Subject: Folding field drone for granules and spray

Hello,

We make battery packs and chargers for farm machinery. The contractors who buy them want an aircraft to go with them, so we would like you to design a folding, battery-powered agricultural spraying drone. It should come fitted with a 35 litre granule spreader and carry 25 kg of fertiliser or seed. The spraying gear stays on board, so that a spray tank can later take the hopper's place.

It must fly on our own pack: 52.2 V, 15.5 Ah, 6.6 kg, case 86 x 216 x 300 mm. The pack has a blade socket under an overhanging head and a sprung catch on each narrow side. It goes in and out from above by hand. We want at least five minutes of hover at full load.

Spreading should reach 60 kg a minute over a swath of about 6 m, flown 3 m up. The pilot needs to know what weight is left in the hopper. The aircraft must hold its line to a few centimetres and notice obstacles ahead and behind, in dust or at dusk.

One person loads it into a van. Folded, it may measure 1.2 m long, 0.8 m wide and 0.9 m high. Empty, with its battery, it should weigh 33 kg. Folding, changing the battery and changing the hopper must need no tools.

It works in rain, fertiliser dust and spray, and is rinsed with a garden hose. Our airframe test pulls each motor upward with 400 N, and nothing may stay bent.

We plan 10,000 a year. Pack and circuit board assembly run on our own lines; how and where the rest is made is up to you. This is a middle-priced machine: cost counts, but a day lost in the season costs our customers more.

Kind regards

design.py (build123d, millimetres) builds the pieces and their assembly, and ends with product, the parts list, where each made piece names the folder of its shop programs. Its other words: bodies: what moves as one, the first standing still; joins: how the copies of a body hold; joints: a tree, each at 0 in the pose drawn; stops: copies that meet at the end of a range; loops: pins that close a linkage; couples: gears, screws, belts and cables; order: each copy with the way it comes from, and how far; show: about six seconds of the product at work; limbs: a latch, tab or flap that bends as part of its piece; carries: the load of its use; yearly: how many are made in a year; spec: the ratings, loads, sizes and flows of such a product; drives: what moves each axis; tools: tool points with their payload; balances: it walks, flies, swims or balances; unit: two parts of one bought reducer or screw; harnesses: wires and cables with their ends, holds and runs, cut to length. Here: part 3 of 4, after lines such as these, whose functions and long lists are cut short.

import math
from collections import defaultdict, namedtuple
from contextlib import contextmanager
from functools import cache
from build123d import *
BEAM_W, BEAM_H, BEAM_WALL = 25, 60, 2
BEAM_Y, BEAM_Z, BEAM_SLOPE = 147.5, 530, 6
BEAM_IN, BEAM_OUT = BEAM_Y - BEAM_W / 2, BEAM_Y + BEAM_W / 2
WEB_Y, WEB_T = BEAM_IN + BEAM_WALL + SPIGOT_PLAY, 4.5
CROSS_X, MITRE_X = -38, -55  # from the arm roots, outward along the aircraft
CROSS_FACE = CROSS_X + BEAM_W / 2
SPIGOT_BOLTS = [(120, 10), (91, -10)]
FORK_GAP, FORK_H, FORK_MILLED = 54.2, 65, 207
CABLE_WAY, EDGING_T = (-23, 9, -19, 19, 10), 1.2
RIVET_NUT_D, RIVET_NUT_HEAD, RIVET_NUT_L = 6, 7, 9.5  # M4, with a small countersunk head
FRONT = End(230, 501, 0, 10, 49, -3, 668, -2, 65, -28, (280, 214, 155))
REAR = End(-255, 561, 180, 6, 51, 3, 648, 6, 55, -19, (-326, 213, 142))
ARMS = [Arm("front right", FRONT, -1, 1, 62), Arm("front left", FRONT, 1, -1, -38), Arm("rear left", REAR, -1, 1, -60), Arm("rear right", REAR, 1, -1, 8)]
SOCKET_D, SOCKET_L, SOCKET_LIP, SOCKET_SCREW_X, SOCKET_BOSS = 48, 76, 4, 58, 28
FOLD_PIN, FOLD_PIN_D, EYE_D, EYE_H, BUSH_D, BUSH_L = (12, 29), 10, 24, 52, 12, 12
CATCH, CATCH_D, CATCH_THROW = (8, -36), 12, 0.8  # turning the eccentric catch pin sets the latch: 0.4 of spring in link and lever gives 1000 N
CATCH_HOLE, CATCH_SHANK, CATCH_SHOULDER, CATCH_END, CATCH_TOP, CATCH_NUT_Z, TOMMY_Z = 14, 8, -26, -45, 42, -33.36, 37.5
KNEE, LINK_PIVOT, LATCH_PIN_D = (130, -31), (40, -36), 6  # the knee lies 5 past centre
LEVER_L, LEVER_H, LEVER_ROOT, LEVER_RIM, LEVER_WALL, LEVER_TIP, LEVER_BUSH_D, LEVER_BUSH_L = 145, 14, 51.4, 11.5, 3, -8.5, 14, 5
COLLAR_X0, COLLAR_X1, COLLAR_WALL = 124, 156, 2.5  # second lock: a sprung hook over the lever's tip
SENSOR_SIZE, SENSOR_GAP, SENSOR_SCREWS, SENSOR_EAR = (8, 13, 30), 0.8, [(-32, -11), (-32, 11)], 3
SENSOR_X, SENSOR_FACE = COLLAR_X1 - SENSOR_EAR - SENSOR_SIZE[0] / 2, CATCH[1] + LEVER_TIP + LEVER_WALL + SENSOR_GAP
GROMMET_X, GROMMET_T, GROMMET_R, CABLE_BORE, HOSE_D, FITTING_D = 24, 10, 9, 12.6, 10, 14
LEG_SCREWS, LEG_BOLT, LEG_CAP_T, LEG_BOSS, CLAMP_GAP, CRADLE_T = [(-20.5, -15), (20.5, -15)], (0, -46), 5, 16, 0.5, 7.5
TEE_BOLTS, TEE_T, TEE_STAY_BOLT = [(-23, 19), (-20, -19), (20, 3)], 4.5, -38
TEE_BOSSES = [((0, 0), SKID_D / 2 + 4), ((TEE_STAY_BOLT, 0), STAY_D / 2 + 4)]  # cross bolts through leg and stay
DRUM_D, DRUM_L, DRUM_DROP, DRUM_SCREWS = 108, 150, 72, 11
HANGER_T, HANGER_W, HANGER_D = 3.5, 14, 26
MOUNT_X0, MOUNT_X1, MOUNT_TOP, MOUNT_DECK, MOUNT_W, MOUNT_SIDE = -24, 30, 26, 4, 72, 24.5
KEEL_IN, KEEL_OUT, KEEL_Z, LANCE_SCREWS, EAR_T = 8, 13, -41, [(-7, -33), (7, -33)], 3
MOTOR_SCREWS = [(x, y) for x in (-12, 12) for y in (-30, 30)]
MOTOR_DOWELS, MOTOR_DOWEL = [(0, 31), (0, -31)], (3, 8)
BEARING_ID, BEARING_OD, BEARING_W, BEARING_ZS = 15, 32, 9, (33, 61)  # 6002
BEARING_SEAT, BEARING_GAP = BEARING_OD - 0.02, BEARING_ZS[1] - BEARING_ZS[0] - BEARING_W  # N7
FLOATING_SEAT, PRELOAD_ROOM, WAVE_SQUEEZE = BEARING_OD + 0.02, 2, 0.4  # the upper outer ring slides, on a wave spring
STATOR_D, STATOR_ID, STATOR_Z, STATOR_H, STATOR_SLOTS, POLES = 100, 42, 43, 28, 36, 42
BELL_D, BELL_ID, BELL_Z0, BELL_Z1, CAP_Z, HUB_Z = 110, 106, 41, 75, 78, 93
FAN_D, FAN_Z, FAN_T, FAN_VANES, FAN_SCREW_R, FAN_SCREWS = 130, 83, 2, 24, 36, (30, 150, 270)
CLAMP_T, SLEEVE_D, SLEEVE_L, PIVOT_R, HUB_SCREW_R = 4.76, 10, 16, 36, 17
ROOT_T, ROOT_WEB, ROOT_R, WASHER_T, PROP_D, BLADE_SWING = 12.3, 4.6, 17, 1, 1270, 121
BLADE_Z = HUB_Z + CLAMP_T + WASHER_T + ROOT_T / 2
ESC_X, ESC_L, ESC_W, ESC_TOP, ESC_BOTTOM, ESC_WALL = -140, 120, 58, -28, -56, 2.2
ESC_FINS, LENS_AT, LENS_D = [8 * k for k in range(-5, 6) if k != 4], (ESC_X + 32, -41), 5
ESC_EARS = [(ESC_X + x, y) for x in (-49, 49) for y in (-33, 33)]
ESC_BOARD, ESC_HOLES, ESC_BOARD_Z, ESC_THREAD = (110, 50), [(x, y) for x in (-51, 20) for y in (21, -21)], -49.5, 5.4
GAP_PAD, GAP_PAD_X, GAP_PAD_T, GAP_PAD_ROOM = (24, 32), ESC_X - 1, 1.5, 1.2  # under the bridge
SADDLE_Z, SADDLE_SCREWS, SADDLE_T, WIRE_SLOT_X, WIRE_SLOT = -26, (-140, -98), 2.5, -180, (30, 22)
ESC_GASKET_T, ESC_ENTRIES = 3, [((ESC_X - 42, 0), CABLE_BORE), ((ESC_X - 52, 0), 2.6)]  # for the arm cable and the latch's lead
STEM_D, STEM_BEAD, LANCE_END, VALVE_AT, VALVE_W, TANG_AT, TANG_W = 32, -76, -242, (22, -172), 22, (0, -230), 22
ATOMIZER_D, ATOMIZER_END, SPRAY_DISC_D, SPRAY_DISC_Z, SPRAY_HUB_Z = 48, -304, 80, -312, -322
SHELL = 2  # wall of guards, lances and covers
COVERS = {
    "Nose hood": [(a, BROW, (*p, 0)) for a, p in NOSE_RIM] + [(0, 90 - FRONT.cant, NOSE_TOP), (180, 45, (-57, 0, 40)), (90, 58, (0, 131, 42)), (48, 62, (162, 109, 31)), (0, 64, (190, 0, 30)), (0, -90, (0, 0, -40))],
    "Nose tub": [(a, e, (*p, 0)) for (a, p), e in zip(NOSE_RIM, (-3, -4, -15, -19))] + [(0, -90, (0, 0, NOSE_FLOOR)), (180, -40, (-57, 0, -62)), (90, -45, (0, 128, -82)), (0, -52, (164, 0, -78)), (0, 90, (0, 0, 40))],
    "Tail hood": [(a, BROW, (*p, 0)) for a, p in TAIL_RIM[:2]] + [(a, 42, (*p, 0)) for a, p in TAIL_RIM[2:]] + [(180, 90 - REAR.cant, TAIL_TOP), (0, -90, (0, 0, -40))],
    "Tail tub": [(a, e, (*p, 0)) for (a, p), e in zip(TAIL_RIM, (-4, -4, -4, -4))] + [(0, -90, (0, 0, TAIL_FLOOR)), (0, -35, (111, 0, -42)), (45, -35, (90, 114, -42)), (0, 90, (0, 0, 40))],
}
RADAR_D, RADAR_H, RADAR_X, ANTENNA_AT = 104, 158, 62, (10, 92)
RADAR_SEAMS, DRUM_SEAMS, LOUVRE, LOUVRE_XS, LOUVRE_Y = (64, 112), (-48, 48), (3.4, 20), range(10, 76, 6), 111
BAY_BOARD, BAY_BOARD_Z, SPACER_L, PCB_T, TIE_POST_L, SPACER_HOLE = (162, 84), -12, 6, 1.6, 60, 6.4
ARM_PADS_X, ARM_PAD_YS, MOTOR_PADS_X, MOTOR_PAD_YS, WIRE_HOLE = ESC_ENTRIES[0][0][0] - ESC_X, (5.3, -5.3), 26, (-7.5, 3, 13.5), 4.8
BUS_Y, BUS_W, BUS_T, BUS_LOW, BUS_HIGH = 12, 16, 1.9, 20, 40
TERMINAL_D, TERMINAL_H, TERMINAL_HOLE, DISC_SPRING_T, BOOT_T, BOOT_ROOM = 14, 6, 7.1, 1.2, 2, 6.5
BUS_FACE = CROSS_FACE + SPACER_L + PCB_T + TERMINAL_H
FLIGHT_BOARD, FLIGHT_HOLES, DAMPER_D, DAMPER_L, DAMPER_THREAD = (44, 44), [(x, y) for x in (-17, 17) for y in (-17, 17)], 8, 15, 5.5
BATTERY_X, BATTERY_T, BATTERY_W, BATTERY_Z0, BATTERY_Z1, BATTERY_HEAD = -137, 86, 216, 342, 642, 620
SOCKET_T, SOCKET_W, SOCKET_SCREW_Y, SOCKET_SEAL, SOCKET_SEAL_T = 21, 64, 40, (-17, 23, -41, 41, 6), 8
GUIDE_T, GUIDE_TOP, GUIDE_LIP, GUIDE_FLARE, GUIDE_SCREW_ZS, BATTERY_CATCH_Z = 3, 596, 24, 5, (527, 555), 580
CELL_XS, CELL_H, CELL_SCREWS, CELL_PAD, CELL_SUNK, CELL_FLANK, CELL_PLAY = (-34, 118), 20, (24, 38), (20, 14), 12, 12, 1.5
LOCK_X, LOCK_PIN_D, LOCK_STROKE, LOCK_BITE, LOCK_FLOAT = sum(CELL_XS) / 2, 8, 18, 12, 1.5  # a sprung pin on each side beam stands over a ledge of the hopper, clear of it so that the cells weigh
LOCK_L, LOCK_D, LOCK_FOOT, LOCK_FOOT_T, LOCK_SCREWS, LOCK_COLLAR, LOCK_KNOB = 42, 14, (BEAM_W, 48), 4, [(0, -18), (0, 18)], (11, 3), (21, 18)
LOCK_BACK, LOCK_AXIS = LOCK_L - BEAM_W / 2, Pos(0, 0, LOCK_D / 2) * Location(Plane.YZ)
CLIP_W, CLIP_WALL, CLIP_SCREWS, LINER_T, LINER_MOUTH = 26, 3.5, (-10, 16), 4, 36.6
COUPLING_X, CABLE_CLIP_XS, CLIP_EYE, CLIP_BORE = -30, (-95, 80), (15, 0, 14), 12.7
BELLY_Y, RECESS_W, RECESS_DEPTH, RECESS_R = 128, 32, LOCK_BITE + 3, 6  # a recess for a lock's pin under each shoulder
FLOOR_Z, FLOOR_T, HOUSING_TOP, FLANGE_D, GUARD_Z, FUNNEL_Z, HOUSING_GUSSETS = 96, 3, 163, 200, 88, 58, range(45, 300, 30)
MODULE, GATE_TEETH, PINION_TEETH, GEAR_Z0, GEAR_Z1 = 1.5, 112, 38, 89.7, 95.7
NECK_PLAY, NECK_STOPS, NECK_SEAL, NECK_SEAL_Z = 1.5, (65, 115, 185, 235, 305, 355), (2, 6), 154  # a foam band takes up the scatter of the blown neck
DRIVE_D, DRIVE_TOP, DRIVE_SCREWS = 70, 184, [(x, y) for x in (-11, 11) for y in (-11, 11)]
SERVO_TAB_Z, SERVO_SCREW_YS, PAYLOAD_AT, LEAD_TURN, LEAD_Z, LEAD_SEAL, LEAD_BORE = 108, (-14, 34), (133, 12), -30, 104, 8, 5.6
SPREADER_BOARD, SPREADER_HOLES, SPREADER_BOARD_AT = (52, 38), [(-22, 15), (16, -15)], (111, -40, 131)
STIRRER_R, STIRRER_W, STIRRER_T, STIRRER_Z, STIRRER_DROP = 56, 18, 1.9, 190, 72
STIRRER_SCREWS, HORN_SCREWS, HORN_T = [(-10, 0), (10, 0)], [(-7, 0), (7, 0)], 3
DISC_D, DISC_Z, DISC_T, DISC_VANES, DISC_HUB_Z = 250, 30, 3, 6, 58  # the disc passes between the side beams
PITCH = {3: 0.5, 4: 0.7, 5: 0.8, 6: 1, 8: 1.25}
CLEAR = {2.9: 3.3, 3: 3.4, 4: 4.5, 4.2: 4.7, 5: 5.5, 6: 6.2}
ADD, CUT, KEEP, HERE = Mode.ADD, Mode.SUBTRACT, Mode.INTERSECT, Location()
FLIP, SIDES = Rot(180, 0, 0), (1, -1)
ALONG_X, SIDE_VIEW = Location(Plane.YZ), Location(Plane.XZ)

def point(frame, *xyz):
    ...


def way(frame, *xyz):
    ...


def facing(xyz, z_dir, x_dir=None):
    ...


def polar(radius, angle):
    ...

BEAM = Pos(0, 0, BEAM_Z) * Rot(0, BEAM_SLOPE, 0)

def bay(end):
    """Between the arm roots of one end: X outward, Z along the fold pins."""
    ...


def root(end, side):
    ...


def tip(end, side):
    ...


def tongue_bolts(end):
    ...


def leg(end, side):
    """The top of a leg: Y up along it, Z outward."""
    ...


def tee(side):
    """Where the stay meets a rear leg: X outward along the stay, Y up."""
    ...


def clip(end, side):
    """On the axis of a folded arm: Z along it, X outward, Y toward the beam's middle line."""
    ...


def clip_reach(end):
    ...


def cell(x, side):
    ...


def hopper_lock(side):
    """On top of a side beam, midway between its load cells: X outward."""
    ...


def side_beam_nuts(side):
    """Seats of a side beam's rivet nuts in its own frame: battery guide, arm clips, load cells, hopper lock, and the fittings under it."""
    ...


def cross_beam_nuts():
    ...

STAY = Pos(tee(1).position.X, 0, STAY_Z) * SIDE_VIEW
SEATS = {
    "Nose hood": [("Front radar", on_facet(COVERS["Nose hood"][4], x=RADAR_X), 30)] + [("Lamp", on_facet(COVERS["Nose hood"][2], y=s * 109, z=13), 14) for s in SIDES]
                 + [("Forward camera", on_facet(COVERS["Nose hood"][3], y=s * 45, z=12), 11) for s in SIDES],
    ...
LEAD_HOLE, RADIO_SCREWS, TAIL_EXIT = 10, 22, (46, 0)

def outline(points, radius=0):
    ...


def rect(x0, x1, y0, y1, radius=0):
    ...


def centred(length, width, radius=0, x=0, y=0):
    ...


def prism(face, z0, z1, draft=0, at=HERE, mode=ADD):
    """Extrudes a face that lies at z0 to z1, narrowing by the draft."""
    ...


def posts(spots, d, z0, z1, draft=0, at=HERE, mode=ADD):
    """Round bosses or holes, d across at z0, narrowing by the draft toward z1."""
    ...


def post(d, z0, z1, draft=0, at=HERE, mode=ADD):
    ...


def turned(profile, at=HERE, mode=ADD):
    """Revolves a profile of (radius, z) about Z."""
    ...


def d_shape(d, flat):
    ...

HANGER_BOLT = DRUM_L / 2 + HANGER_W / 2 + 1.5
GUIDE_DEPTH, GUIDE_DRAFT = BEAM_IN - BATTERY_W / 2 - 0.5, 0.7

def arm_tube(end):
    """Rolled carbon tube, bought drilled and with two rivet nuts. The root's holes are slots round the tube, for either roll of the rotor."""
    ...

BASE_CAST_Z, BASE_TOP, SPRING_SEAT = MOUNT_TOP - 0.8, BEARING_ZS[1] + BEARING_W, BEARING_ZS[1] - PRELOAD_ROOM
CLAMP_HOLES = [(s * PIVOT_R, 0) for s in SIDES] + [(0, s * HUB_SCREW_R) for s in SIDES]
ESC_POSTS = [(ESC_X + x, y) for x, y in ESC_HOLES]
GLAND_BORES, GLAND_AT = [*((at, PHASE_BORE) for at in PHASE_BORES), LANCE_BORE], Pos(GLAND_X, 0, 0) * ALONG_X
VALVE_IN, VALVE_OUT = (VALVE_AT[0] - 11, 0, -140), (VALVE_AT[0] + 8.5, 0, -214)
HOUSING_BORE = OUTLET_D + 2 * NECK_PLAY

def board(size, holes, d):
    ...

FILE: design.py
def make_controller_board():
    with BuildPart() as p:
        add(board(ESC_BOARD, ESC_HOLES, 3.2))
        posts([(ARM_PADS_X, y) for y in ARM_PAD_YS] + [(MOTOR_PADS_X, y) for y in MOTOR_PAD_YS], WIRE_HOLE, 0, PCB_T, mode=CUT)
    return p.part


def make_spreader_board():
    return board(SPREADER_BOARD, SPREADER_HOLES, 3.2)


# ======== Bought parts
def screw(standard, d, length):
    head, high = {"ISO4762": (1.5 * d + 1, d), "ISO7380": (1.9 * d if d < 6 else 10.5, 0.55 * d), "TAPPING": (1.9 * d, 0.83 * d)}[standard]
    crown = 0.9 if standard == "ISO4762" else 0.5
    with BuildPart() as p:
        turned([(0, -length), (0.38 * d, -length), (d / 2, 0.12 * d - length), (d / 2, 0), (head / 2, 0), (head / 2, crown ** 2 * high), (crown * head / 2, high), (0, high)])
        prism(outline([polar(0.36 * d, 60 * k) for k in range(6)]), high / 2, high, mode=CUT)
    return p.part


def lock_nut(d):
    flats, body, high = {4: (7, 3.2, 5), 5: (8, 4.7, 6.2), 6: (10, 5.2, 7), 8: (13, 6.8, 9.2)}[d]
    with BuildPart() as p:
        prism(outline([polar(flats / math.sqrt(3), 60 * k) for k in range(6)]), 0, body)
        post(0.9 * flats, body, high)
        post(d, 0, high, mode=CUT)
    return p.part


def thin_nut(d, flats, high):
    with BuildPart() as p:
        prism(outline([polar(flats / math.sqrt(3), 60 * k) for k in range(6)]), 0, high)
        post(d, 0, high, mode=CUT)
    return p.part


def make_rivet_nut():
    # The counterbore, and the bulge that forms behind the wall, are left off
    with BuildPart() as p:
        turned([(2, -RIVET_NUT_L), (RIVET_NUT_D / 2, -RIVET_NUT_L), (RIVET_NUT_D / 2, (RIVET_NUT_D - RIVET_NUT_HEAD) / 2), (RIVET_NUT_HEAD / 2, 0), (2, 0)])
    return p.part


def make_edge_grommet():
    x0, x1, z0, z1, radius = CABLE_WAY
    grown = lambda by: rect(x0 - by, x1 + by, z0 - by, z1 + by, radius + by)
    with BuildPart() as p:
        prism(grown(0), 0, WEB_T)
        prism(grown(2), 0, -EDGING_T)
        prism(grown(2), WEB_T, WEB_T + EDGING_T)
        prism(grown(-EDGING_T), -EDGING_T, WEB_T + EDGING_T, mode=CUT)
    return p.part


def make_gap_pad():
    with BuildPart() as p:
        prism(centred(*GAP_PAD, 2), 0, GAP_PAD_T)
    return p.part


def sleeve(outer, inner, length):
    with BuildPart() as p:
        post(outer, 0, length)
        post(inner, 0, length, mode=CUT)
    return p.part


def dowel(d, length):
    with BuildPart() as p:
        post(d, 0, length)
        chamfer(p.edges().filter_by(GeomType.CIRCLE), 0.5)
    return p.part


def make_fold_pin():
    with BuildPart() as p:
        turned([(0, -FORK_H - 13), (3.4, -FORK_H - 13), (4, -FORK_H - 12.4), (4, -FORK_H), (4.98, -FORK_H), (4.98, 0), (8, 0), (8, 6.4), (7.4, 7), (0, 7)])
        prism(outline([polar(2.9, 60 * k) for k in range(6)]), 3, 7, mode=CUT)
    return p.part


def make_fold_bush():
    with BuildPart() as p:
        turned([(5.02, 0.6), (5.4, 1), (8.3, 1), (9, 0.5), (9, 0), (BUSH_D / 2 + 0.02, 0), (BUSH_D / 2 + 0.02, 1.5 - BUSH_L), (BUSH_D / 2 - 0.3, 1 - BUSH_L), (5.02, 1 - BUSH_L)])
    return p.part


SOCKET_UP = Pos(CROSS_X, 0, BEAM_H / 2) * Rot(0, -REAR.cant, 0)
SOCKET_AT = point(bay(REAR), CROSS_X, 0, BEAM_H / 2)
BLADES_Y = (-20, -12, -4, 4, 12, 20)


def make_battery():
    with BuildPart() as p:
        prism(centred(BATTERY_T, BATTERY_W, 6, BATTERY_X), BATTERY_Z0, BATTERY_Z1)
        prism(rect(SOCKET_AT.X - 18, BATTERY_X, -42, 42, 8), BATTERY_HEAD, BATTERY_Z1)
        chamfer(p.edges().group_by(Axis.Z)[-1], 4)
        chamfer(p.edges().group_by(Axis.Z)[0], 3)
        prism(centred(56, 130, 8, BATTERY_X), BATTERY_Z1 - 36, BATTERY_Z1, mode=CUT)
        prism(centred(18, 12, 4, BATTERY_X, BATTERY_Z1 - 6), -66, 66, at=SIDE_VIEW)  # handle
        for k in range(7):
            for side in SIDES:
                prism(centred(6, 150, x=BATTERY_X + side * BATTERY_T / 2), BATTERY_Z0 + 24 + 30 * k, BATTERY_Z0 + 40 + 30 * k, mode=CUT)
        for side in SIDES:  # sprung catches, which a trigger in the handle draws in; drawn as part of the case
            prism(outline([(side * (BATTERY_W / 2 - 1), BATTERY_CATCH_Z), (side * (BATTERY_W / 2 + 2.5), BATTERY_CATCH_Z), (side * (BATTERY_W / 2 - 1), BATTERY_CATCH_Z - 12)]), BATTERY_X - 10, BATTERY_X + 10, at=ALONG_X)
        for y in BLADES_Y:
            prism(centred(15, 2, x=SOCKET_AT.X, y=y), BATTERY_HEAD, BATTERY_HEAD + 15, mode=CUT)
    return p.part


def make_battery_socket():
    high = BATTERY_HEAD - SOCKET_AT.Z - 1
    with BuildPart() as p:
        prism(centred(SOCKET_T, SOCKET_W, 3), -4, high, at=SOCKET_UP)
        split(bisect_by=Plane.XY.offset(BEAM_H / 2))
        prism(centred(22, 2 * SOCKET_SCREW_Y + 14, 4, CROSS_X), BEAM_H / 2, BEAM_H / 2 + 4)
        prism(rect(CROSS_X, BUS_FACE, -BUS_Y - BUS_W / 2, BUS_Y + BUS_W / 2), BEAM_H / 2 + 3, BUS_HIGH + 6)
        for y in BLADES_Y:
            prism(centred(14, 2, y=y), high, high + 14, at=SOCKET_UP)
        posts([(CROSS_X, s * SOCKET_SCREW_Y) for s in SIDES], CLEAR[4], 0, BEAM_H, mode=CUT)
        posts([(s * BUS_Y, BUS_HIGH) for s in SIDES], 5, BUS_FACE - 12, BUS_FACE, at=ALONG_X, mode=CUT)
    return p.part


def make_load_cell():
    with BuildPart() as p:
        prism(rect(-10, CELL_SCREWS[1] + 8, -10, 10, 3), 0, 8)
        prism(rect(-11, CELL_SCREWS[0] - 9, -11, 11), 0, 1.5, mode=CUT)
        post(12, 8, CELL_H)
        prism(centred(*CELL_PAD, 5), CELL_H + CELL_SUNK, CELL_H - 4, -CELL_FLANK)
        fillet(p.edges().group_by(Axis.Z)[-1], 2)
        posts([(x, 0) for x in CELL_SCREWS], CLEAR[4], 0, 8, mode=CUT)
    return p.part


def make_hopper_lock():
    # Its spring, and the notch in which a quarter turn parks the drawn pin, are left off
    with BuildPart() as p:
        prism(centred(*LOCK_FOOT, 5), 0, LOCK_FOOT_T)
        prism(centred(LOCK_D, LOCK_D, 3), LOCK_BACK - LOCK_L, LOCK_BACK, at=LOCK_AXIS)
        post(LOCK_PIN_D + 0.1, LOCK_BACK - LOCK_L, LOCK_BACK, at=LOCK_AXIS, mode=CUT)
        post(LOCK_COLLAR[0] + 0.2, -1, LOCK_COLLAR[1] + LOCK_STROKE, at=LOCK_AXIS, mode=CUT)
        posts(LOCK_SCREWS, CLEAR[4], 0, LOCK_FOOT_T, mode=CUT)
    return p.part


def make_hopper_lock_pin():
    with BuildPart() as p:
        post(LOCK_PIN_D, BELLY_Y - BEAM_Y - LOCK_BITE, LOCK_BACK, at=LOCK_AXIS)
        chamfer(p.edges().sort_by(Axis.X)[0], 1)
        post(LOCK_COLLAR[0], 0, LOCK_COLLAR[1], at=LOCK_AXIS)
        neck, rim, long = LOCK_D / 2 - 1, LOCK_KNOB[0] / 2, LOCK_KNOB[1]
        turned([(0, 0), (neck, 0), (neck, long / 2), (rim, long - 5), (rim, long - 2), (rim - 2, long), (0, long)], LOCK_AXIS * Pos(0, 0, LOCK_BACK))
    return p.part


def seat_half(piece):
    return next(half for seats in SEATS.values() for name, _, half in seats if name == piece)


def seat_holes(piece):
    posts([(s * seat_half(piece), 0) for s in SIDES], 3, 0, 7.5, mode=CUT)


def seam(radius, z):
    turned([(radius - 1, z), (radius + 1, z - 1.5), (radius + 1, z + 1.5)], mode=CUT)


def make_front_radar():
    with BuildPart() as p:
        turned([(0, 0), (RADAR_D / 2 + 6, 0), (RADAR_D / 2 + 2, 22), (RADAR_D / 2 + 2, 40), (RADAR_D / 2, 42), (RADAR_D / 2 - 3, RADAR_H), (0, RADAR_H)])
        fillet(p.edges().filter_by(GeomType.CIRCLE).group_by(Axis.Z)[-1], 8)
        for z in RADAR_SEAMS:
            seam(RADAR_D / 2 - 3 * (z - 42) / (RADAR_H - 42), z)
        seat_holes("Front radar")
    return p.part


def make_rear_radar():
    with BuildPart() as p:
        post(DRUM_D, 4 - DRUM_L / 2, DRUM_L / 2 - 4)
        fillet(p.edges().filter_by(GeomType.CIRCLE), 10)
        for z in DRUM_SEAMS:
            seam(DRUM_D / 2, z)
        post(64, -DRUM_L / 2, DRUM_L / 2)
        for side in SIDES:
            posts([(0, s * DRUM_SCREWS) for s in SIDES], 4, side * DRUM_L / 2, side * (DRUM_L / 2 - 10), mode=CUT)
    return p.part

def make_satellite_antenna():
    with BuildPart() as p:
        turned([(0, 0), (25, 0), (22, 18), (17, 26), (16, 64), (0, 64)])
        fillet(p.edges().filter_by(GeomType.CIRCLE).group_by(Axis.Z)[-1], 4)
        seat_holes("Satellite antenna")
    return p.part


def optic(piece, length, width, depth, eyes, eye_d):
    with BuildPart() as p:
        prism(centred(length, width, width / 2 - 1), 0, depth)
        fillet(p.edges().group_by(Axis.Z)[-1], 1.5)
        posts([(x, 0) for x in eyes], eye_d, depth, depth - 2, 35, mode=CUT)
        seat_holes(piece)
    return p.part


def make_lamp():
    return optic("Lamp", 44, 22, 11, (-10, 10), 15)


def make_forward_camera():
    return optic("Forward camera", 32, 18, 10, (0,), 12)


def make_downward_cameras():
    return optic("Downward cameras", 130, 28, 18, (-50, -25, 25, 50), 14)


GIMBAL_DROP = 34


def make_camera_gimbal():
    with BuildPart() as p:
        prism(centred(62, 28, 6), 0, 9)
        prism(rect(19, 31, -11, 11), 0, GIMBAL_DROP)
        posts([(0, GIMBAL_DROP)], 30, 19, 35, at=ALONG_X)
        posts([(0, GIMBAL_DROP)], 6.1, 19, 30, at=ALONG_X, mode=CUT)
        seat_holes("Camera gimbal")
    return p.part


def make_pilot_camera():
    with BuildPart() as p:
        prism(centred(36, 30, 10, 0, GIMBAL_DROP), -20, 18.5, at=ALONG_X)
        posts([(0, GIMBAL_DROP)], 6, 18, 29.8, at=ALONG_X)
        posts([(0, GIMBAL_DROP)], 20, -10, -23, at=SIDE_VIEW)
        posts([(0, GIMBAL_DROP)], 15, -23, -21, 35, SIDE_VIEW, CUT)
    return p.part


def make_radio_module():
    with BuildPart() as p:
        prism(centred(50, 64, 5), 0, 18)
        for k in range(-3, 4):
            prism(centred(44, 2, y=8 * k), 18, 22)
        posts([(0, s * RADIO_SCREWS) for s in SIDES], 3, 0, 7.5, mode=CUT)
    return p.part


def make_position_light():
    with BuildPart() as p:
        post(2 * LENS_D, 0, 5)
        fillet(p.edges().group_by(Axis.Z)[-1], 4)
        post(LENS_D - 0.1, 0, -4)
    return p.part


def make_latch_sensor():
    length, depth, width = SENSOR_SIZE
    with BuildPart() as p:
        prism(rect(SENSOR_FACE, SENSOR_FACE + depth, -width / 2, width / 2, 1), SENSOR_X - length / 2, SENSOR_X + length / 2, at=ALONG_X)
        posts(SENSOR_SCREWS, 3, COLLAR_X0, COLLAR_X1, at=ALONG_X, mode=CUT)
    return p.part


def push_in(at, length):
    """A push-in fitting for the hose, with its release ring; the mouth lies at the origin."""
    turned([(0, -length), (FITTING_D / 2, -length), (FITTING_D / 2, -3), (HOSE_D / 2 + 1, -3), (HOSE_D / 2 + 1, -1.5), (FITTING_D / 2, -1.5), (FITTING_D / 2, 0), (0, 0)], at)


def make_hose_coupling():
    """Under a side beam: Z down, a fitting each way for the arms' hoses, and the shut socket for the spray tank's pump."""
    with BuildPart() as p:
        prism(rect(-8, 8, -8, 26, 3), 0, 3)
        for side in SIDES:
            push_in(facing((26 * side, 20, 7), (side, 0, 0)), 26)
        posts([(0, 20)], 12, 7, 22)
        post(CLEAR[4], 0, 3, mode=CUT)
    return p.part


def make_cable_clip():
    with BuildPart() as p:
        prism(rect(-6, 20, -6, 6, 2), 0, 2)
        prism(rect(10, 20, -2, 2), 2, CLIP_EYE[2])
        posts([CLIP_EYE[1:]], CLIP_BORE + 4, 10, 20, at=ALONG_X)
        posts([CLIP_EYE[1:]], CLIP_BORE, 10, 20, at=ALONG_X, mode=CUT)
        post(CLEAR[4], 0, 2, mode=CUT)
    return p.part


def make_spray_valve():
    x, z = VALVE_AT
    with BuildPart() as p:
        prism(centred(32, 50, 5, x, z), -VALVE_W / 2, VALVE_W / 2, at=SIDE_VIEW)
        push_in(Pos(VALVE_IN), 20)
        push_in(Pos(VALVE_OUT) * FLIP, 20)
        posts([VALVE_AT], 4, -VALVE_W, VALVE_W, at=SIDE_VIEW, mode=CUT)
    return p.part


FEED_AT = Pos(27, 0, -297) * Rot(0, 18, 0)


def make_atomizer_motor():
    with BuildPart() as p:
        turned([(0, LANCE_END), (ATOMIZER_D / 2 + 1, LANCE_END), (ATOMIZER_D / 2 + 3, LANCE_END - 4), (ATOMIZER_D / 2 + 3, LANCE_END - 14), (ATOMIZER_D / 2, LANCE_END - 18), (ATOMIZER_D / 2 - 1, ATOMIZER_END + 12), (33, ATOMIZER_END + 6), (33, ATOMIZER_END), (0, ATOMIZER_END)])
        prism(centred(18, TANG_W, 2), LANCE_END, TANG_AT[1] + 8)
        push_in(FEED_AT * Pos(0, 0, 16), 16)
        for turn in range(45, 360, 90):  # screws of the motor's cap
            posts([(0, LANCE_END - 9)], 5, ATOMIZER_D / 2, ATOMIZER_D / 2 + 4.2, 8, Rot(0, 0, turn) * ALONG_X)
        posts([TANG_AT], 4, -TANG_W, TANG_W, at=SIDE_VIEW, mode=CUT)
        post(6.1, ATOMIZER_END, ATOMIZER_END + 20.2, mode=CUT)
    return p.part


def output_shaft(d, flat, inner, shoulder, outer, thread):
    """The turning part of a bought drive: round from inner to shoulder, then with a flat and a tapped end."""
    with BuildPart() as p:
        post(d, inner, shoulder)
        prism(d_shape(d, flat), shoulder, outer)
        post(thread, outer, outer + math.copysign(11, inner - outer), mode=CUT)
    return p.part


SHAFTS = {"Atomizer shaft": (6, 2.5, ATOMIZER_END + 20, SPRAY_DISC_Z + 0.5, SPRAY_HUB_Z + 2, 3), "Disc shaft": (10, 4, DRIVE_TOP - 20.6, DISC_HUB_Z + 0.5, DISC_Z + DISC_T + 7, 5)}


def make_servo_output():
    with BuildPart() as p:
        post(6, GEAR_Z1 - HORN_T, GEAR_Z1 + 14)
        post(20, GEAR_Z1, GEAR_Z1 + HORN_T)
        posts(HORN_SCREWS, 3, GEAR_Z1, GEAR_Z1 + HORN_T, mode=CUT)
    return p.part


def make_stirrer_shaft():
    with BuildPart() as p:
        post(8, DRIVE_TOP - 20, STIRRER_Z + STIRRER_T)
        post(28, DRIVE_TOP + 0.5, STIRRER_Z)
        posts(STIRRER_SCREWS, 4, DRIVE_TOP, STIRRER_Z, mode=CUT)
        turned([(0, DRIVE_TOP - 18), (15, DRIVE_TOP - 18), (15, DRIVE_TOP - 34), (5.2, DRIVE_TOP - 34), (5.2, DRIVE_TOP - 20), (0, DRIVE_TOP - 20)])  # planet carrier round the sun
    return p.part


def make_spreader_drive():
    deck = FLOOR_Z + FLOOR_T
    with BuildPart() as p:
        turned([(5.05, FLOOR_Z), (7.9, FLOOR_Z), (7.9, deck), (DRIVE_D / 2, deck), (DRIVE_D / 2, deck + 50), (22, deck + 58), (22, DRIVE_TOP - 8), (12, DRIVE_TOP), (4.05, DRIVE_TOP),
                (4.05, DRIVE_TOP - 17.8), (15.3, DRIVE_TOP - 17.8), (15.3, DRIVE_TOP - 34.2), (5.05, DRIVE_TOP - 34.2)])
        posts(DRIVE_SCREWS, 4, deck, deck + 9, mode=CUT)
    return p.part


def make_gate_servo():
    with BuildPart() as p:
        prism(rect(-10, 10, -10, 30, 2), GEAR_Z1 + HORN_T + 1, GEAR_Z1 + 41)
        prism(rect(-9, 9, -18, 38, 2), SERVO_TAB_Z - 2.5, SERVO_TAB_Z)
        posts([(0, y) for y in SERVO_SCREW_YS], CLEAR[2.9], GEAR_Z1, SERVO_TAB_Z, mode=CUT)
        post(6.1, GEAR_Z1, GEAR_Z1 + 14.2, mode=CUT)
    return p.part


def make_payload_socket():
    with BuildPart() as p:
        post(12, -9, 13)
        prism(outline([polar(9, 30 + 60 * k) for k in range(6)]), 0, 4)
    return p.part


def make_socket_nut():
    return thin_nut(12, 15, 3)


def make_lever_bush():
    return sleeve(LEVER_BUSH_D + 0.03, CATCH_D + 0.05, LEVER_BUSH_L)


def make_front_tube():
    return arm_tube(FRONT)


def make_rear_tube():
    return arm_tube(REAR)


def make_rotor_bearing():
    return sleeve(BEARING_OD, BEARING_ID, BEARING_W)


def make_shaft_washer():
    return sleeve(18, 6.4, 1.6)


def make_blade_sleeve():
    return sleeve(SLEEVE_D, 6.1, SLEEVE_L)


def make_blade_washer():
    return sleeve(26, SLEEVE_D + 0.2, WASHER_T)


def make_board_spacer():
    with BuildPart() as p:
        post(8.7, 0, SPACER_L)
        post(SPACER_HOLE + 0.04, SPACER_L, SPACER_L + PCB_T)
        post(4.3, 0, SPACER_L + PCB_T, mode=CUT)
    return p.part


def make_board_terminal():
    with BuildPart() as p:
        post(TERMINAL_D, 0, TERMINAL_H)
        post(TERMINAL_HOLE - 0.1, 0, -PCB_T - 1)
        post(5, -PCB_T - 1, TERMINAL_H, mode=CUT)
    return p.part


def make_conical_washer():
    return sleeve(11, 5.3, DISC_SPRING_T)  # as it lies, pressed flat


def make_board_damper():
    with BuildPart() as p:
        post(DAMPER_D, 0, DAMPER_L)
        post(3, 0, DAMPER_THREAD, mode=CUT)
        post(3, DAMPER_L, DAMPER_L - DAMPER_THREAD, mode=CUT)
    return p.part


def make_neck_seal():
    return sleeve(HOUSING_BORE - 0.2, HOUSING_BORE - 0.2 - 2 * NECK_SEAL[0], NECK_SEAL[1])


def make_latch_pin():
    return dowel(LATCH_PIN_D, LEVER_H)


def wave_spring(outer, inner, thick, room):
    """Three waves, drawn free: it reaches into both faces that it presses."""
    wave = lambda d: Edge.make_spline([(*polar(d / 2, 30 * k), (room - thick + polar(room + WAVE_SQUEEZE - thick, 90 * k)[0]) / 2) for k in range(12)], periodic=True)
    with BuildPart() as p:
        add(Solid.extrude(Face.make_surface_from_curves(wave(inner), wave(outer)), (0, 0, thick)))
    return p.part


def make_wave_washer():
    return wave_spring(20, 10.5, 0.25, SLEEVE_L - ROOT_T - 2 * WASHER_T)


def make_preload_spring():
    return wave_spring(31.4, 26.5, 0.5, PRELOAD_ROOM)


def make_motor_dowel():
    return dowel(*MOTOR_DOWEL)


def make_bearing_spacer():
    return sleeve(19, BEARING_ID + 0.1, BEARING_GAP)


def make_tie_post():
    with BuildPart() as p:
        prism(outline([polar(8 / math.sqrt(3), 60 * k) for k in range(6)]), 0, TIE_POST_L)
        post(4, 0, -16)
    return p.part


def make_atomizer_shaft():
    return output_shaft(*SHAFTS["Atomizer shaft"])


def make_disc_shaft():
    return output_shaft(*SHAFTS["Disc shaft"])


# ======== Pieces: material and look of the made ones, catalogue names of the bought ones
CAST, NYLON, BLACK, ANODISED, DARK, GREY = "aluminium A380", "PA6-GF30", "#2e3032 paint", "#2e3032 anodised aluminium", "#38393b plastic", "#a4a8aa plastic"
MADE = {
    ("aluminium 6061-T6", ANODISED): ["Left beam", "Right beam", "Cross beam", "Left skid", "Right skid", "Stay", "Motor mount", "Blade clamp"],
    (CAST, BLACK): ["Front right node", "Front left node", "Rear left node", "Rear right node", "Leg cap", "Left socket", "Right socket", "Latch lever", "Motor base", "Rotor cap", "Controller case"],
    (NYLON, DARK): ["Tee half", "Tee cap", "Right hanger", "Left hanger", "Front clip", "Rear clip", "Battery guide", "Motor fan", "Controller saddle", "Right guard", "Left guard", "Right lance", "Left lance", "Spray disc",
                    "Spreader housing", "Spreader guard", "Spreader disc", "CCW blade", "CW blade"],
    ("ASA", GREY): list(COVERS),
    ("stainless steel 304", "stainless steel"): ["Catch pin", "Stirrer", "Rotor shaft"],
    ("stainless steel 420", "stainless steel"): ["Latch link"],
    ("mild steel S235", "#46484a paint"): ["Rotor yoke"],
    ("copper", "tin"): ["Busbar"],
    ("HDPE", "#f0f0ea plastic"): ["Hopper"],
    ("PP", "#b4bcbc plastic"): ["Lid"],
    ("foam", "black foam"): ["Lid gasket", "Controller gasket", "Socket seal"],
    ("rubber EPDM", "black rubber"): ["Clip liner", "Arm grommet", "Lead seal", "Controller gland", "Terminal boot"],
    ("acetal (POM)", "black plastic"): ["Gate"],
    ("PA6", "white plastic"): ["Gate pinion"],
    ("PA6", DARK): ["Latch collar"],
    ("FR4", "green plastic"): ["Power board", "Hub board", "Flight board", "Controller board", "Spreader board"],
}
PIECES = {name: {"folder": name.lower().replace(" ", "_"), "material": material, "finish": finish} for (material, finish), names in MADE.items() for name in names}


def thread(d, start, end, male=False, pitch=None):
    return {"male": male, "d": d, "pitch": pitch or PITCH[d], "from": list(start), "to": list(end)}


def buy(piece, name, grams, finish=DARK, material=NYLON, threads=()):
    PIECES[piece] = {"bought": name, "grams": grams, "finish": finish, "material": material, **({"threads": list(threads)} if threads else {})}


def seat_threads(piece):
    return [thread(3, (s * seat_half(piece), 0, 0), (s * seat_half(piece), 0, 7.5)) for s in SIDES]


def cross_thread(spot, width):
    return [thread(4, (spot[0], -width / 2, spot[1]), (spot[0], width / 2, spot[1]))]


def shaft_thread(piece):
    _, _, inner, _, outer, d = SHAFTS[piece]
    return [thread(d, (0, 0, outer), (0, 0, outer + math.copysign(11, inner - outer)))]


STEEL, ALLOY = ("stainless steel", "stainless steel 304"), (BLACK, "aluminium 6061-T6")
MOTOR_KIT = "frameless outrunner motor, wound stator 100 x 28 and caged magnets, 36 slots 42 poles, 59 rpm/V, 52 V 4600 W peak"
ATOMIZER = "sealed brushless atomizer motor with driver, 52 V 60 W, 14000 rpm"
SPREADER_DRIVE = "planetary gearbox motor 20:1 with a direct second shaft, sealed, brushless with driver, 52 V 400 W, 1300 rpm"
SERVO, GIMBAL = "waterproof servo 12 V, 1.2 N m, 180 degrees, with disc horn", "pilot camera on a one-axis gimbal motor, 12 V 3 W"
PLUNGER = "indexing plunger with flange, knob and rest position, stainless pin 8, stroke 18, spring 8 to 25 N"
buy("Battery", "lithium battery pack 14S 52.2 V 15.5 Ah with protection board, thermistor, fuse, power switch and sprung catches", 6600, "#55575a plastic")
buy("Battery socket", "blade battery connector 60 V 350 A with two M5 terminals", 150, threads=[thread(5, (BUS_FACE, s * BUS_Y, BUS_HIGH), (BUS_FACE - 12, s * BUS_Y, BUS_HIGH)) for s in SIDES])
for piece, end in (("Front tube", FRONT), ("Rear tube", REAR)):
    buy(piece, f"rolled carbon fibre tube 40 x 36 x {end.length + MOUNT_X1 - SOCKET_LIP}, drilled, with two M4 rivet nuts", round(0.375 * end.length), "#303234 plastic", "carbon fibre", [thread(4, (x, 0, -20), (x, 0, -13)) for x in SADDLE_SCREWS])
buy("Fold pin", "shoulder screw ISO 7379 10 x 65 M8", 55, *STEEL, [thread(8, (0, 0, -FORK_H), (0, 0, -FORK_H - 13), True)])
buy("Fold bush", "flanged plain bush 10 x 12 x 12, PTFE-lined bronze", 4, "bronze", "phosphor bronze")
buy("Stator", MOTOR_KIT, 850, "copper", "copper")
buy("Magnet ring", MOTOR_KIT, 150, *STEEL)
buy("Shaft washer", "washer ISO 7093 6.4 x 18 x 1.6", 3, *STEEL)
buy("Blade sleeve", "spacer sleeve 10 x 6.1 x 16", 6, *STEEL)
buy("Bearing spacer", "ground spacer sleeve 19 x 15.1 x 19", 16, *STEEL)
buy("Rivet nut", "rivet nut M4, knurled, with small countersunk head", 1.1, *STEEL, [thread(4, (0, 0, -3), (0, 0, -RIVET_NUT_L))])
buy("Edge grommet", "oval edge grommet 32 x 38 for a wall of 4.5", 1.8, "black rubber", "rubber EPDM")
buy("Gap pad", "thermal gap pad 24 x 32 x 1.5, 5 W/mK, insulating", 3, "grey rubber", "silicone")
buy("Tie post", "aluminium hexagon standoff 8 x 60 with male end M4 x 16", 9, "aluminium", ALLOY[1], [thread(4, (0, 0, 0), (0, 0, -16), True)])
buy("Latch pin", "hardened stainless dowel ISO 8734 6 x 14", 3, STEEL[0], "stainless steel 420")
buy("Blade washer", "PTFE washer 10.2 x 26 x 1", 1, "#d8d2b8 plastic", "PTFE")
buy("Board spacer", "broaching spacer for circuit boards, 4.3 x 6, with knurled shank", 2, *STEEL)
buy("Board terminal", "solder-in power terminal M5, tinned brass, 200 A", 7, "tin", "brass", [thread(5, (0, 0, TERMINAL_H), (0, 0, -PCB_T - 1))])
buy("Conical washer", "conical spring washer DIN 6796 5.3 x 11 x 1.2", 0.7, *STEEL)
buy("Board damper", "silicone vibration mount 8 x 15 with two M3 inserts", 2, "grey rubber", "silicone", [thread(3, (0, 0, 0), (0, 0, DAMPER_THREAD)), thread(3, (0, 0, DAMPER_L), (0, 0, DAMPER_L - DAMPER_THREAD))])
buy("Neck seal", "self-adhesive closed-cell EPDM foam tape 6 x 2", 1, "black foam", "foam")
buy("Position light", "light pipe 5 mm with domed lens", 0.5, "clear", "PC")
buy("Hose coupling", "push-in tee for 10 mm hose, with self-sealing quick coupling and foot", 20)
buy("Cable clip", "cushioned cable clamp 12.7 mm", 4)
buy("Spray valve", "solenoid valve 52 V 3 W, normally closed, with push-in fittings for 10 mm hose", 70, threads=cross_thread(VALVE_AT, VALVE_W))
buy("Atomizer motor", ATOMIZER, 170, *ALLOY, cross_thread(TANG_AT, TANG_W))
buy("Spreader drive", SPREADER_DRIVE, 820, *ALLOY, [thread(4, (x, y, FLOOR_Z + FLOOR_T), (x, y, FLOOR_Z + FLOOR_T + 9)) for x, y in DRIVE_SCREWS])
buy("Gate servo", SERVO, 62)
buy("Atomizer shaft", ATOMIZER, 7, *STEEL, shaft_thread("Atomizer shaft"))
buy("Disc shaft", SPREADER_DRIVE, 72, *STEEL, shaft_thread("Disc shaft"))
buy("Stirrer shaft", SPREADER_DRIVE, 110, *STEEL, [thread(4, (x, y, STIRRER_Z), (x, y, DRIVE_TOP + 0.5)) for x, y in STIRRER_SCREWS])
buy("Servo output", SERVO, 4, "aluminium", ALLOY[1], [thread(3, (x, y, GEAR_Z1), (x, y, GEAR_Z1 + HORN_T)) for x, y in HORN_SCREWS])
buy("Payload socket", "panel socket M12 power 4-pin 63 V 12 A with leads", 14, *STEEL, [thread(12, (0, 0, 0), (0, 0, -9), True, 1)])
buy("Socket nut", "lock nut M12 x 1", 1.9, *STEEL, [thread(12, (0, 0, 0), (0, 0, 3), pitch=1)])
buy("Load cell", "beam load cell 30 kg with load pad", 55, *ALLOY)
buy("Hopper lock", PLUNGER, 55, BLACK, "zinc")
buy("Hopper lock pin", PLUNGER, 32, "blackened steel", STEEL[1])
buy("Latch sensor", "sealed inductive sensor 30 x 13 x 8 for all metals, 12 V, range 2 mm", 9, *ALLOY, [thread(3, (COLLAR_X1 - SENSOR_EAR, *at), (COLLAR_X1 - SENSOR_EAR - SENSOR_SIZE[0], *at)) for at in SENSOR_SCREWS])
buy("Lever bush", "plain bush 12 x 14 x 5, PTFE-lined bronze", 1.7, "bronze", "phosphor bronze")
buy("Front radar", "phased-array radar 24 GHz, CAN, 12 V 12 W", 780, "#b8c2c2 plastic", "PC", seat_threads("Front radar"))
buy("Rear radar", "phased-array radar drum 24 GHz, CAN, 12 V 8 W", 620, GREY, "PC", [thread(4, (0, s * DRUM_SCREWS, e * DRUM_L / 2), (0, s * DRUM_SCREWS, e * (DRUM_L / 2 - 10))) for s in SIDES for e in SIDES])
buy("Satellite antenna", "RTK satellite antenna with receiver and compass, CAN, 12 V 1 W", 60, "#c4cccc plastic", "PC", seat_threads("Satellite antenna"))
buy("Lamp", "twin LED spotlight 12 V 3 W", 25, *ALLOY, seat_threads("Lamp"))
buy("Forward camera", "sealed vision camera, 12 V 1 W", 15, *ALLOY, seat_threads("Forward camera"))
buy("Downward cameras", "stereo camera bar with two lamps, 12 V 4 W", 90, *ALLOY, seat_threads("Downward cameras"))
buy("Camera gimbal", GIMBAL, 70, "#5c6062 plastic", threads=seat_threads("Camera gimbal"))
buy("Pilot camera", GIMBAL, 45, "#5c6062 plastic")
buy("Radio module", "sealed radio link module with aerials, 12 V 5 W", 110, *ALLOY, [thread(3, (0, s * RADIO_SCREWS, 0), (0, s * RADIO_SCREWS, 7.5)) for s in SIDES])
buy("Wave washer", "wave spring washer 10.5 x 20 x 0.25, three waves, 2.1 high, stainless spring steel", 0.5, *STEEL)
buy("Preload spring", "bearing preload wave spring 26.5 x 31.4 x 0.5, three waves, 2.4 high, stainless spring steel", 0.9, *STEEL)
for piece in ("Wave washer", "Preload spring"):
    PIECES[piece]["flexible"] = True
PIECES.update({"Rotor bearing": {"bought": "BEARING 6002"}, "Motor dowel": {"bought": "ISO2338 3x8"}})
PIECES["Catch pin"]["threads"] = [thread(CATCH_SHANK, (0, 0, CATCH_SHOULDER - 4), (0, 0, CATCH_END), True)]

# ======== Copies, in the order of assembly
PLACES, BODIES, JOINS, JOINTS, STOPS, DRIVES, FASTENERS = defaultdict(list), defaultdict(list, frame=[]), [], [], [], [], {}
LOOPS, LIMBS = [], []
BENCH = [[]]  # the steps of the product, and of each group that is being built aside
UP, DOWN, AHEAD, BACK = (0, 0, 1), (0, 0, -1), (1, 0, 0), (-1, 0, 0)


def numbers(vector, digits=3):
    return [round(v, digits) for v in vector]


def copy(piece, at, body="frame"):
    PLACES[piece].append(at)
    BODIES[body].append(name := f"{piece}-{len(PLACES[piece])}")
    return name


def step(names, at=HERE, side=UP, travel=60):
    BENCH[-1].append({"put": names, **({"from": numbers(way(at, *side), 6), "travel": travel} if BENCH[-1] else {})})
    return names


def put(piece, at, side=UP, travel=60, body="frame"):
    return step([copy(piece, at, body)], at, side, travel)[0]


@contextmanager
def group(name, at=HERE, side=UP, travel=100):
    BENCH.append([])
    yield
    steps = BENCH.pop()
    BENCH[-1].append({"group": name, "steps": steps})
    step(["@" + name], at, side, travel)


def fasten(piece, seats, travel, body):
    """Fasteners that come the same way go in at one step."""
    names, batches = [copy(piece, at, body) for at in seats], defaultdict(list)
    for name, at in zip(names, seats):
        batches[tuple(numbers(way(at, *UP), 6))].append(name)
    for side, batch in batches.items():
        step(batch, HERE, side, travel)
    return names


NYLON_PATCHED = ("M3x8", "M4x12")  # these also clamp ASA and polycarbonate, which a locking adhesive would crack


def screws(standard, d, length, seats, body="frame", well=2):
    size = f"{d}x{length}" if standard == "TAPPING" else f"M{d}x{length}"
    piece = {"ISO4762": "Cap screw ", "ISO7380": "Button screw ", "TAPPING": "Tapping screw "}[standard] + size
    patch = "" if standard == "TAPPING" else " with nylon patch" if size in NYLON_PATCHED else " with thread-locking patch"
    PIECES[piece], FASTENERS[piece] = {"bought": f"{standard} {size}{patch}", "finish": STEEL[0], "material": STEEL[1]}, (screw, standard, d, length)
    return fasten(piece, seats, length + well, body)


def nuts(d, seats, body="frame"):
    piece = f"Lock nut M{d}"
    PIECES[piece], FASTENERS[piece] = {"bought": f"ISO10511 M{d}", "finish": STEEL[0], "material": STEEL[1]}, (lock_nut, d)
    return fasten(piece, seats, 2 * d, body)


def seats(at, spots, z, turn=HERE):
    return [at * Pos(x, y, z) * turn for x, y in spots]


def bolts(d, length, at, spots, head, nut, body="frame", well=2):
    screws("ISO7380", d, length, seats(at, spots, head, HERE if head > nut else FLIP), body, well)
    nuts(d, seats(at, spots, nut, FLIP if head > nut else HERE), body)


def join(a, b, how):
    JOINS.append([a, b, how])
    return a


def rivet_nuts(wall, seats):
    for nut in fasten("Rivet nut", seats, RIVET_NUT_L + 2, "frame"):
        join(nut, wall, "crimp")  # set by upsetting its shank behind the wall


def joint(name, on, at, axis=UP, **more):
    JOINTS.append({"name": name, "type": "hinge", "on": on, "moves": name, "at": numbers(at.position), "axis": numbers(way(at, *axis), 6), **more})


def drive(name, fixed, moving, rated, peak, rpm):
    DRIVES.append({"joint": name, "by": [fixed, moving], "rated": rated, "peak": peak, "speed": 6 * rpm})


def node_of(arm):
    return arm.name.capitalize() + " node"


def beam_of(side):
    return "Left beam" if side > 0 else "Right beam"


def lock_of(side):
    return "left hopper lock" if side > 0 else "right hopper lock"


def build_frame_end(end):
    with group("front end" if end is FRONT else "rear end", BEAM, AHEAD):
        beam = put("Cross beam", bay(end))
        rivet_nuts(beam, [bay(end) * at for at in cross_beam_nuts()])
        for arm in (a for a in ARMS if a.end is end):
            corner = join(put(node_of(arm), bay(end), (0, arm.side, 0), 70), beam, "glue")
            join(put("Edge grommet", bay(end) * facing((0, arm.side * WEB_Y, 0), (0, arm.side, 0), AHEAD), DOWN, 10), corner, "snap")
        bolts(5, 35, bay(end) * ALONG_X, [(s * y, z) for y, z in SPIGOT_BOLTS for s in SIDES], CROSS_X - BEAM_W / 2, CROSS_FACE)


def build_frame():
    build_frame_end(REAR)
    for side in SIDES:
        at = BEAM * Pos(0, side * BEAM_Y, 0)
        with group(beam_of(side).lower(), at, AHEAD, 80):
            rivet_nuts(put(beam_of(side), at), [at * seat for seat in side_beam_nuts(side)])
    build_frame_end(FRONT)
    for side in SIDES:
        bolts(5, 35, BEAM * SIDE_VIEW, tongue_bolts(FRONT) + tongue_bolts(REAR), -side * BEAM_IN, -side * BEAM_OUT)
        guide = facing((BATTERY_X, side * (BEAM_IN - GUIDE_DEPTH), 0), (0, side, 0), (-side, 0, 0))
        put("Battery guide", guide, DOWN)
        screws("ISO7380", 4, 12, seats(guide, [(0, z) for z in GUIDE_SCREW_ZS], GUIDE_DEPTH - GUIDE_T, FLIP), well=50)
        for x in CELL_XS:
            put("Load cell", cell(x, side))
            screws("ISO7380", 4, 16, seats(cell(x, side), [(s, 0) for s in CELL_SCREWS], 8))
        step([copy("Hopper lock", hopper_lock(side)), copy("Hopper lock pin", hopper_lock(side), lock_of(side))], BEAM)
        screws("ISO7380", 4, 12, seats(hopper_lock(side), LOCK_SCREWS, LOCK_FOOT_T))
        for piece, x, thick in (("Hose coupling", COUPLING_X, 3), *(("Cable clip", x, 2) for x in CABLE_CLIP_XS)):
            put(piece, under_beam(x, side))
            screws("ISO7380", 4, 12, seats(under_beam(x, side), [(0, 0)], thick))
    for arm in ARMS:
        at, reach = clip(arm.end, arm.side), clip_reach(arm.end)
        jaw = put("Front clip" if arm.end is FRONT else "Rear clip", at, AHEAD)
        screws("ISO7380", 4, 12, seats(at * ALONG_X, [(arm.end.clip + v, 0) for v in CLIP_SCREWS], -reach + CLIP_WALL + 1))
        join(put("Clip liner", at, UP, 30), jaw, "glue")
        join(node_of(arm) + "-1", beam_of(at.position.Y) + "-1", "glue")


def under_beam(x, side):
    return BEAM * facing((x, side * BEAM_Y, -BEAM_H / 2), DOWN, (-side, 0, 0))


def build_landing_gear():
    for side, piece in zip(SIDES, ("Left skid", "Right skid")):
        put(piece, HERE, (0, side, 0), 30)
        for at in (leg(FRONT, side), leg(REAR, -side)):
            put("Leg cap", at, UP, 15)
            screws("ISO7380", 5, 12, seats(at, LEG_SCREWS, LEG_CAP_T))
            screws("ISO7380", 5, 35, seats(at, [LEG_BOLT], LEG_BOSS))
    ends = [STAY * turn * Pos(0, 0, DRUM_L / 2) for turn in (HERE, Rot(0, 180, 0))]
    with group("stay", HERE, BACK):
        put("Stay", STAY)
        for piece, at in zip(("Right hanger", "Left hanger"), ends):
            put(piece, at, UP, 130)
            bolts(4, 35, at * ALONG_X, [(0, HANGER_BOLT - DRUM_L / 2)], HANGER_D / 2 - 0.05, 0.05 - HANGER_D / 2)
        put("Rear radar", STAY * Pos(0, -DRUM_DROP, 0), (0, -1, 0), 100)
        for at in ends:
            screws("ISO7380", 4, 12, seats(at, [(0, -DRUM_DROP + s * DRUM_SCREWS) for s in SIDES], HANGER_T))
    for side in SIDES:
        for piece, comes in (("Tee half", UP), ("Tee cap", DOWN)):
            put(piece, tee(side), comes, 30)
        bolts(4, 16, tee(side), TEE_BOLTS, TEE_T, -TEE_T)
        for (at, top), length in zip(TEE_BOSSES, (40, 35)):
            bolts(4, length, tee(side), [at], top, -top)


def spun(arm):
    return tip(arm.end, arm.side) * Rot(0, 0, arm.blades)


def build_motor(arm):
    fold, rotor, at, bell = arm.name + " fold", arm.name + " rotor", tip(arm.end, arm.side), spun(arm)
    with group(arm.name + " motor", at):
        base = put("Motor base", at, body=fold)
        join(put("Rotor bearing", at * Pos(0, 0, BEARING_ZS[0]), DOWN, 30, fold), base, "press")
        put("Bearing spacer", bell * Pos(0, 0, BEARING_ZS[0] + BEARING_W), UP, 35, rotor)
        put("Preload spring", at * Pos(0, 0, SPRING_SEAT), UP, 30, fold)
        put("Rotor bearing", at * Pos(0, 0, BEARING_ZS[1]), UP, 30, fold)
        stator = join(put("Stator", at, body=fold), base, "glue")
        with group(arm.name + " bell", at):
            cap = put("Rotor cap", bell, body=rotor)
            join(put("Rotor shaft", bell, UP, 70, rotor), cap, "press")
            yoke = join(put("Rotor yoke", bell, DOWN, 60, rotor), cap, "glue")
            magnets = join(put("Magnet ring", bell, DOWN, 60, rotor), yoke, "glue")
        foot = bell * Pos(0, 0, BEARING_ZS[0]) * FLIP
        put("Shaft washer", foot, body=rotor)
        screws("ISO7380", 6, 12, seats(foot, [(0, 0)], 1.6), rotor)
        put("Motor fan", bell, body=rotor)
        screws("ISO7380", 3, 8, seats(bell, [polar(FAN_SCREW_R, a) for a in FAN_SCREWS], FAN_Z + FAN_T), rotor)
    screws("ISO4762", 5, 14, seats(at, MOTOR_SCREWS, MOUNT_TOP - MOUNT_DECK, FLIP), fold)
    joint(rotor, fold, at * Pos(0, 0, STATOR_Z))
    drive(rotor, stator, magnets, 8, 16, 2350)  # about 155 N of thrust at the rated torque, 275 N at the peak


def build_propeller(arm):
    rotor, at, low = arm.name + " rotor", spun(arm), HUB_Z + CLAMP_T
    with group(arm.name + " propeller", at):
        put("Blade clamp", at * Pos(0, 0, HUB_Z), body=rotor)
        for seat in seats(at, CLAMP_HOLES, low):
            put("Blade sleeve", seat, body=rotor)
        for k in (1, 2):
            name, pivot = f"{arm.name} blade {k}", at * Rot(0, 0, 180 * (k - 1)) * Pos(PIVOT_R, 0, BLADE_Z)
            put("Blade washer", pivot * Pos(0, 0, -ROOT_T / 2 - WASHER_T), body=rotor)
            blade = put("CCW blade" if arm.sense > 0 else "CW blade", pivot, body=name)
            washer = put("Blade washer", pivot * Pos(0, 0, ROOT_T / 2), body=rotor)
            put("Wave washer", pivot * Pos(0, 0, ROOT_T / 2 + WASHER_T), body=rotor)
            joint(name, rotor, pivot, range=[-BLADE_SWING, BLADE_SWING], holds_by=[washer, blade])  # the wave washer presses them together
        put("Blade clamp", at * Pos(0, 0, low + SLEEVE_L), body=rotor)
        bolts(6, 35, at, CLAMP_HOLES[:2], low + SLEEVE_L + CLAMP_T, HUB_Z, rotor)
    screws("ISO7380", 6, 35, seats(at, CLAMP_HOLES[2:], low + SLEEVE_L + CLAMP_T), rotor)


def both_sides(at, spots, half):
    return seats(at * SIDE_VIEW, spots, half) + seats(at * SIDE_VIEW, spots, -half, FLIP)

def build_lance(arm):
    fold, spin, at = arm.name + " fold", arm.name + " atomizer", tip(arm.end, arm.side)
    inner, ears = both_sides(at, [VALVE_AT, TANG_AT], VALVE_W / 2 + SHELL), both_sides(at, LANCE_SCREWS, KEEL_OUT + EAR_T)
    with group(arm.name + " lance", at, (0, -1, 0)):
        motor, shaft = step([copy("Atomizer motor", at, fold), copy("Atomizer shaft", at, spin)])
        put("Spray disc", at, DOWN, 20, spin)
        screws("ISO7380", 3, 8, seats(at, [(0, 0)], SPRAY_HUB_Z, FLIP), spin)
        put("Right lance", at, (0, -1, 0), body=fold)
        put("Spray valve", at, (0, 1, 0), body=fold)
        screws("ISO7380", 4, 8, inner[:2], fold)
    screws("ISO7380", 4, 8, ears[:2], fold)
    put("Left lance", at, (0, 1, 0), body=fold)
    screws("ISO7380", 4, 8, inner[2:] + ears[2:], fold)
    joint(spin, fold, at * Pos(0, 0, ATOMIZER_END))
    drive(spin, motor, shaft, 0.04, 0.1, 14000)


def build_controller(arm):
    """The arm cable and the phase leads are soldered to the loose board, through gasket and gland; then it goes into its case, and the cable's plugs are fed through the tube."""
    fold, at = arm.name + " fold", tip(arm.end, arm.side)
    put("Controller saddle", at, DOWN, 30, fold)
    screws("ISO7380", 4, 10, seats(at, [(x, 0) for x in SADDLE_SCREWS], SADDLE_Z + SADDLE_T, FLIP), fold, 5)
    with group(arm.name + " controller", at, DOWN, 45):
        put("Controller board", at * Pos(ESC_X, 0, ESC_BOARD_Z), body=fold)
        with group(arm.name + " case", at, DOWN, 45):
            case = put("Controller case", at, body=fold)
            join(put("Gap pad", at * Pos(GAP_PAD_X, 0, ESC_BOARD_Z - GAP_PAD_ROOM), body=fold), case, "glue")
        screws("ISO7380", 3, 6, seats(at, ESC_POSTS, ESC_BOARD_Z + PCB_T), fold)
        for seat in both_sides(at, [LENS_AT], ESC_W / 2 - 0.2):
            join(put("Position light", seat, UP, 15, fold), case, "glue")
        join(put("Controller gland", at * GLAND_AT, (0, 1, 0), 30, fold), case, "glue")
        join(put("Controller gasket", at * Pos(0, 0, SADDLE_Z - ESC_GASKET_T), UP, 20, fold), case, "glue")
    screws("TAPPING", 2.9, 9.5, seats(at, ESC_EARS, ESC_TOP - 3, FLIP), fold)


def grommet(arm):
    return root(arm.end, arm.side) * facing((GROMMET_X, 0, 0), AHEAD, (0, arm.side, 1.2))
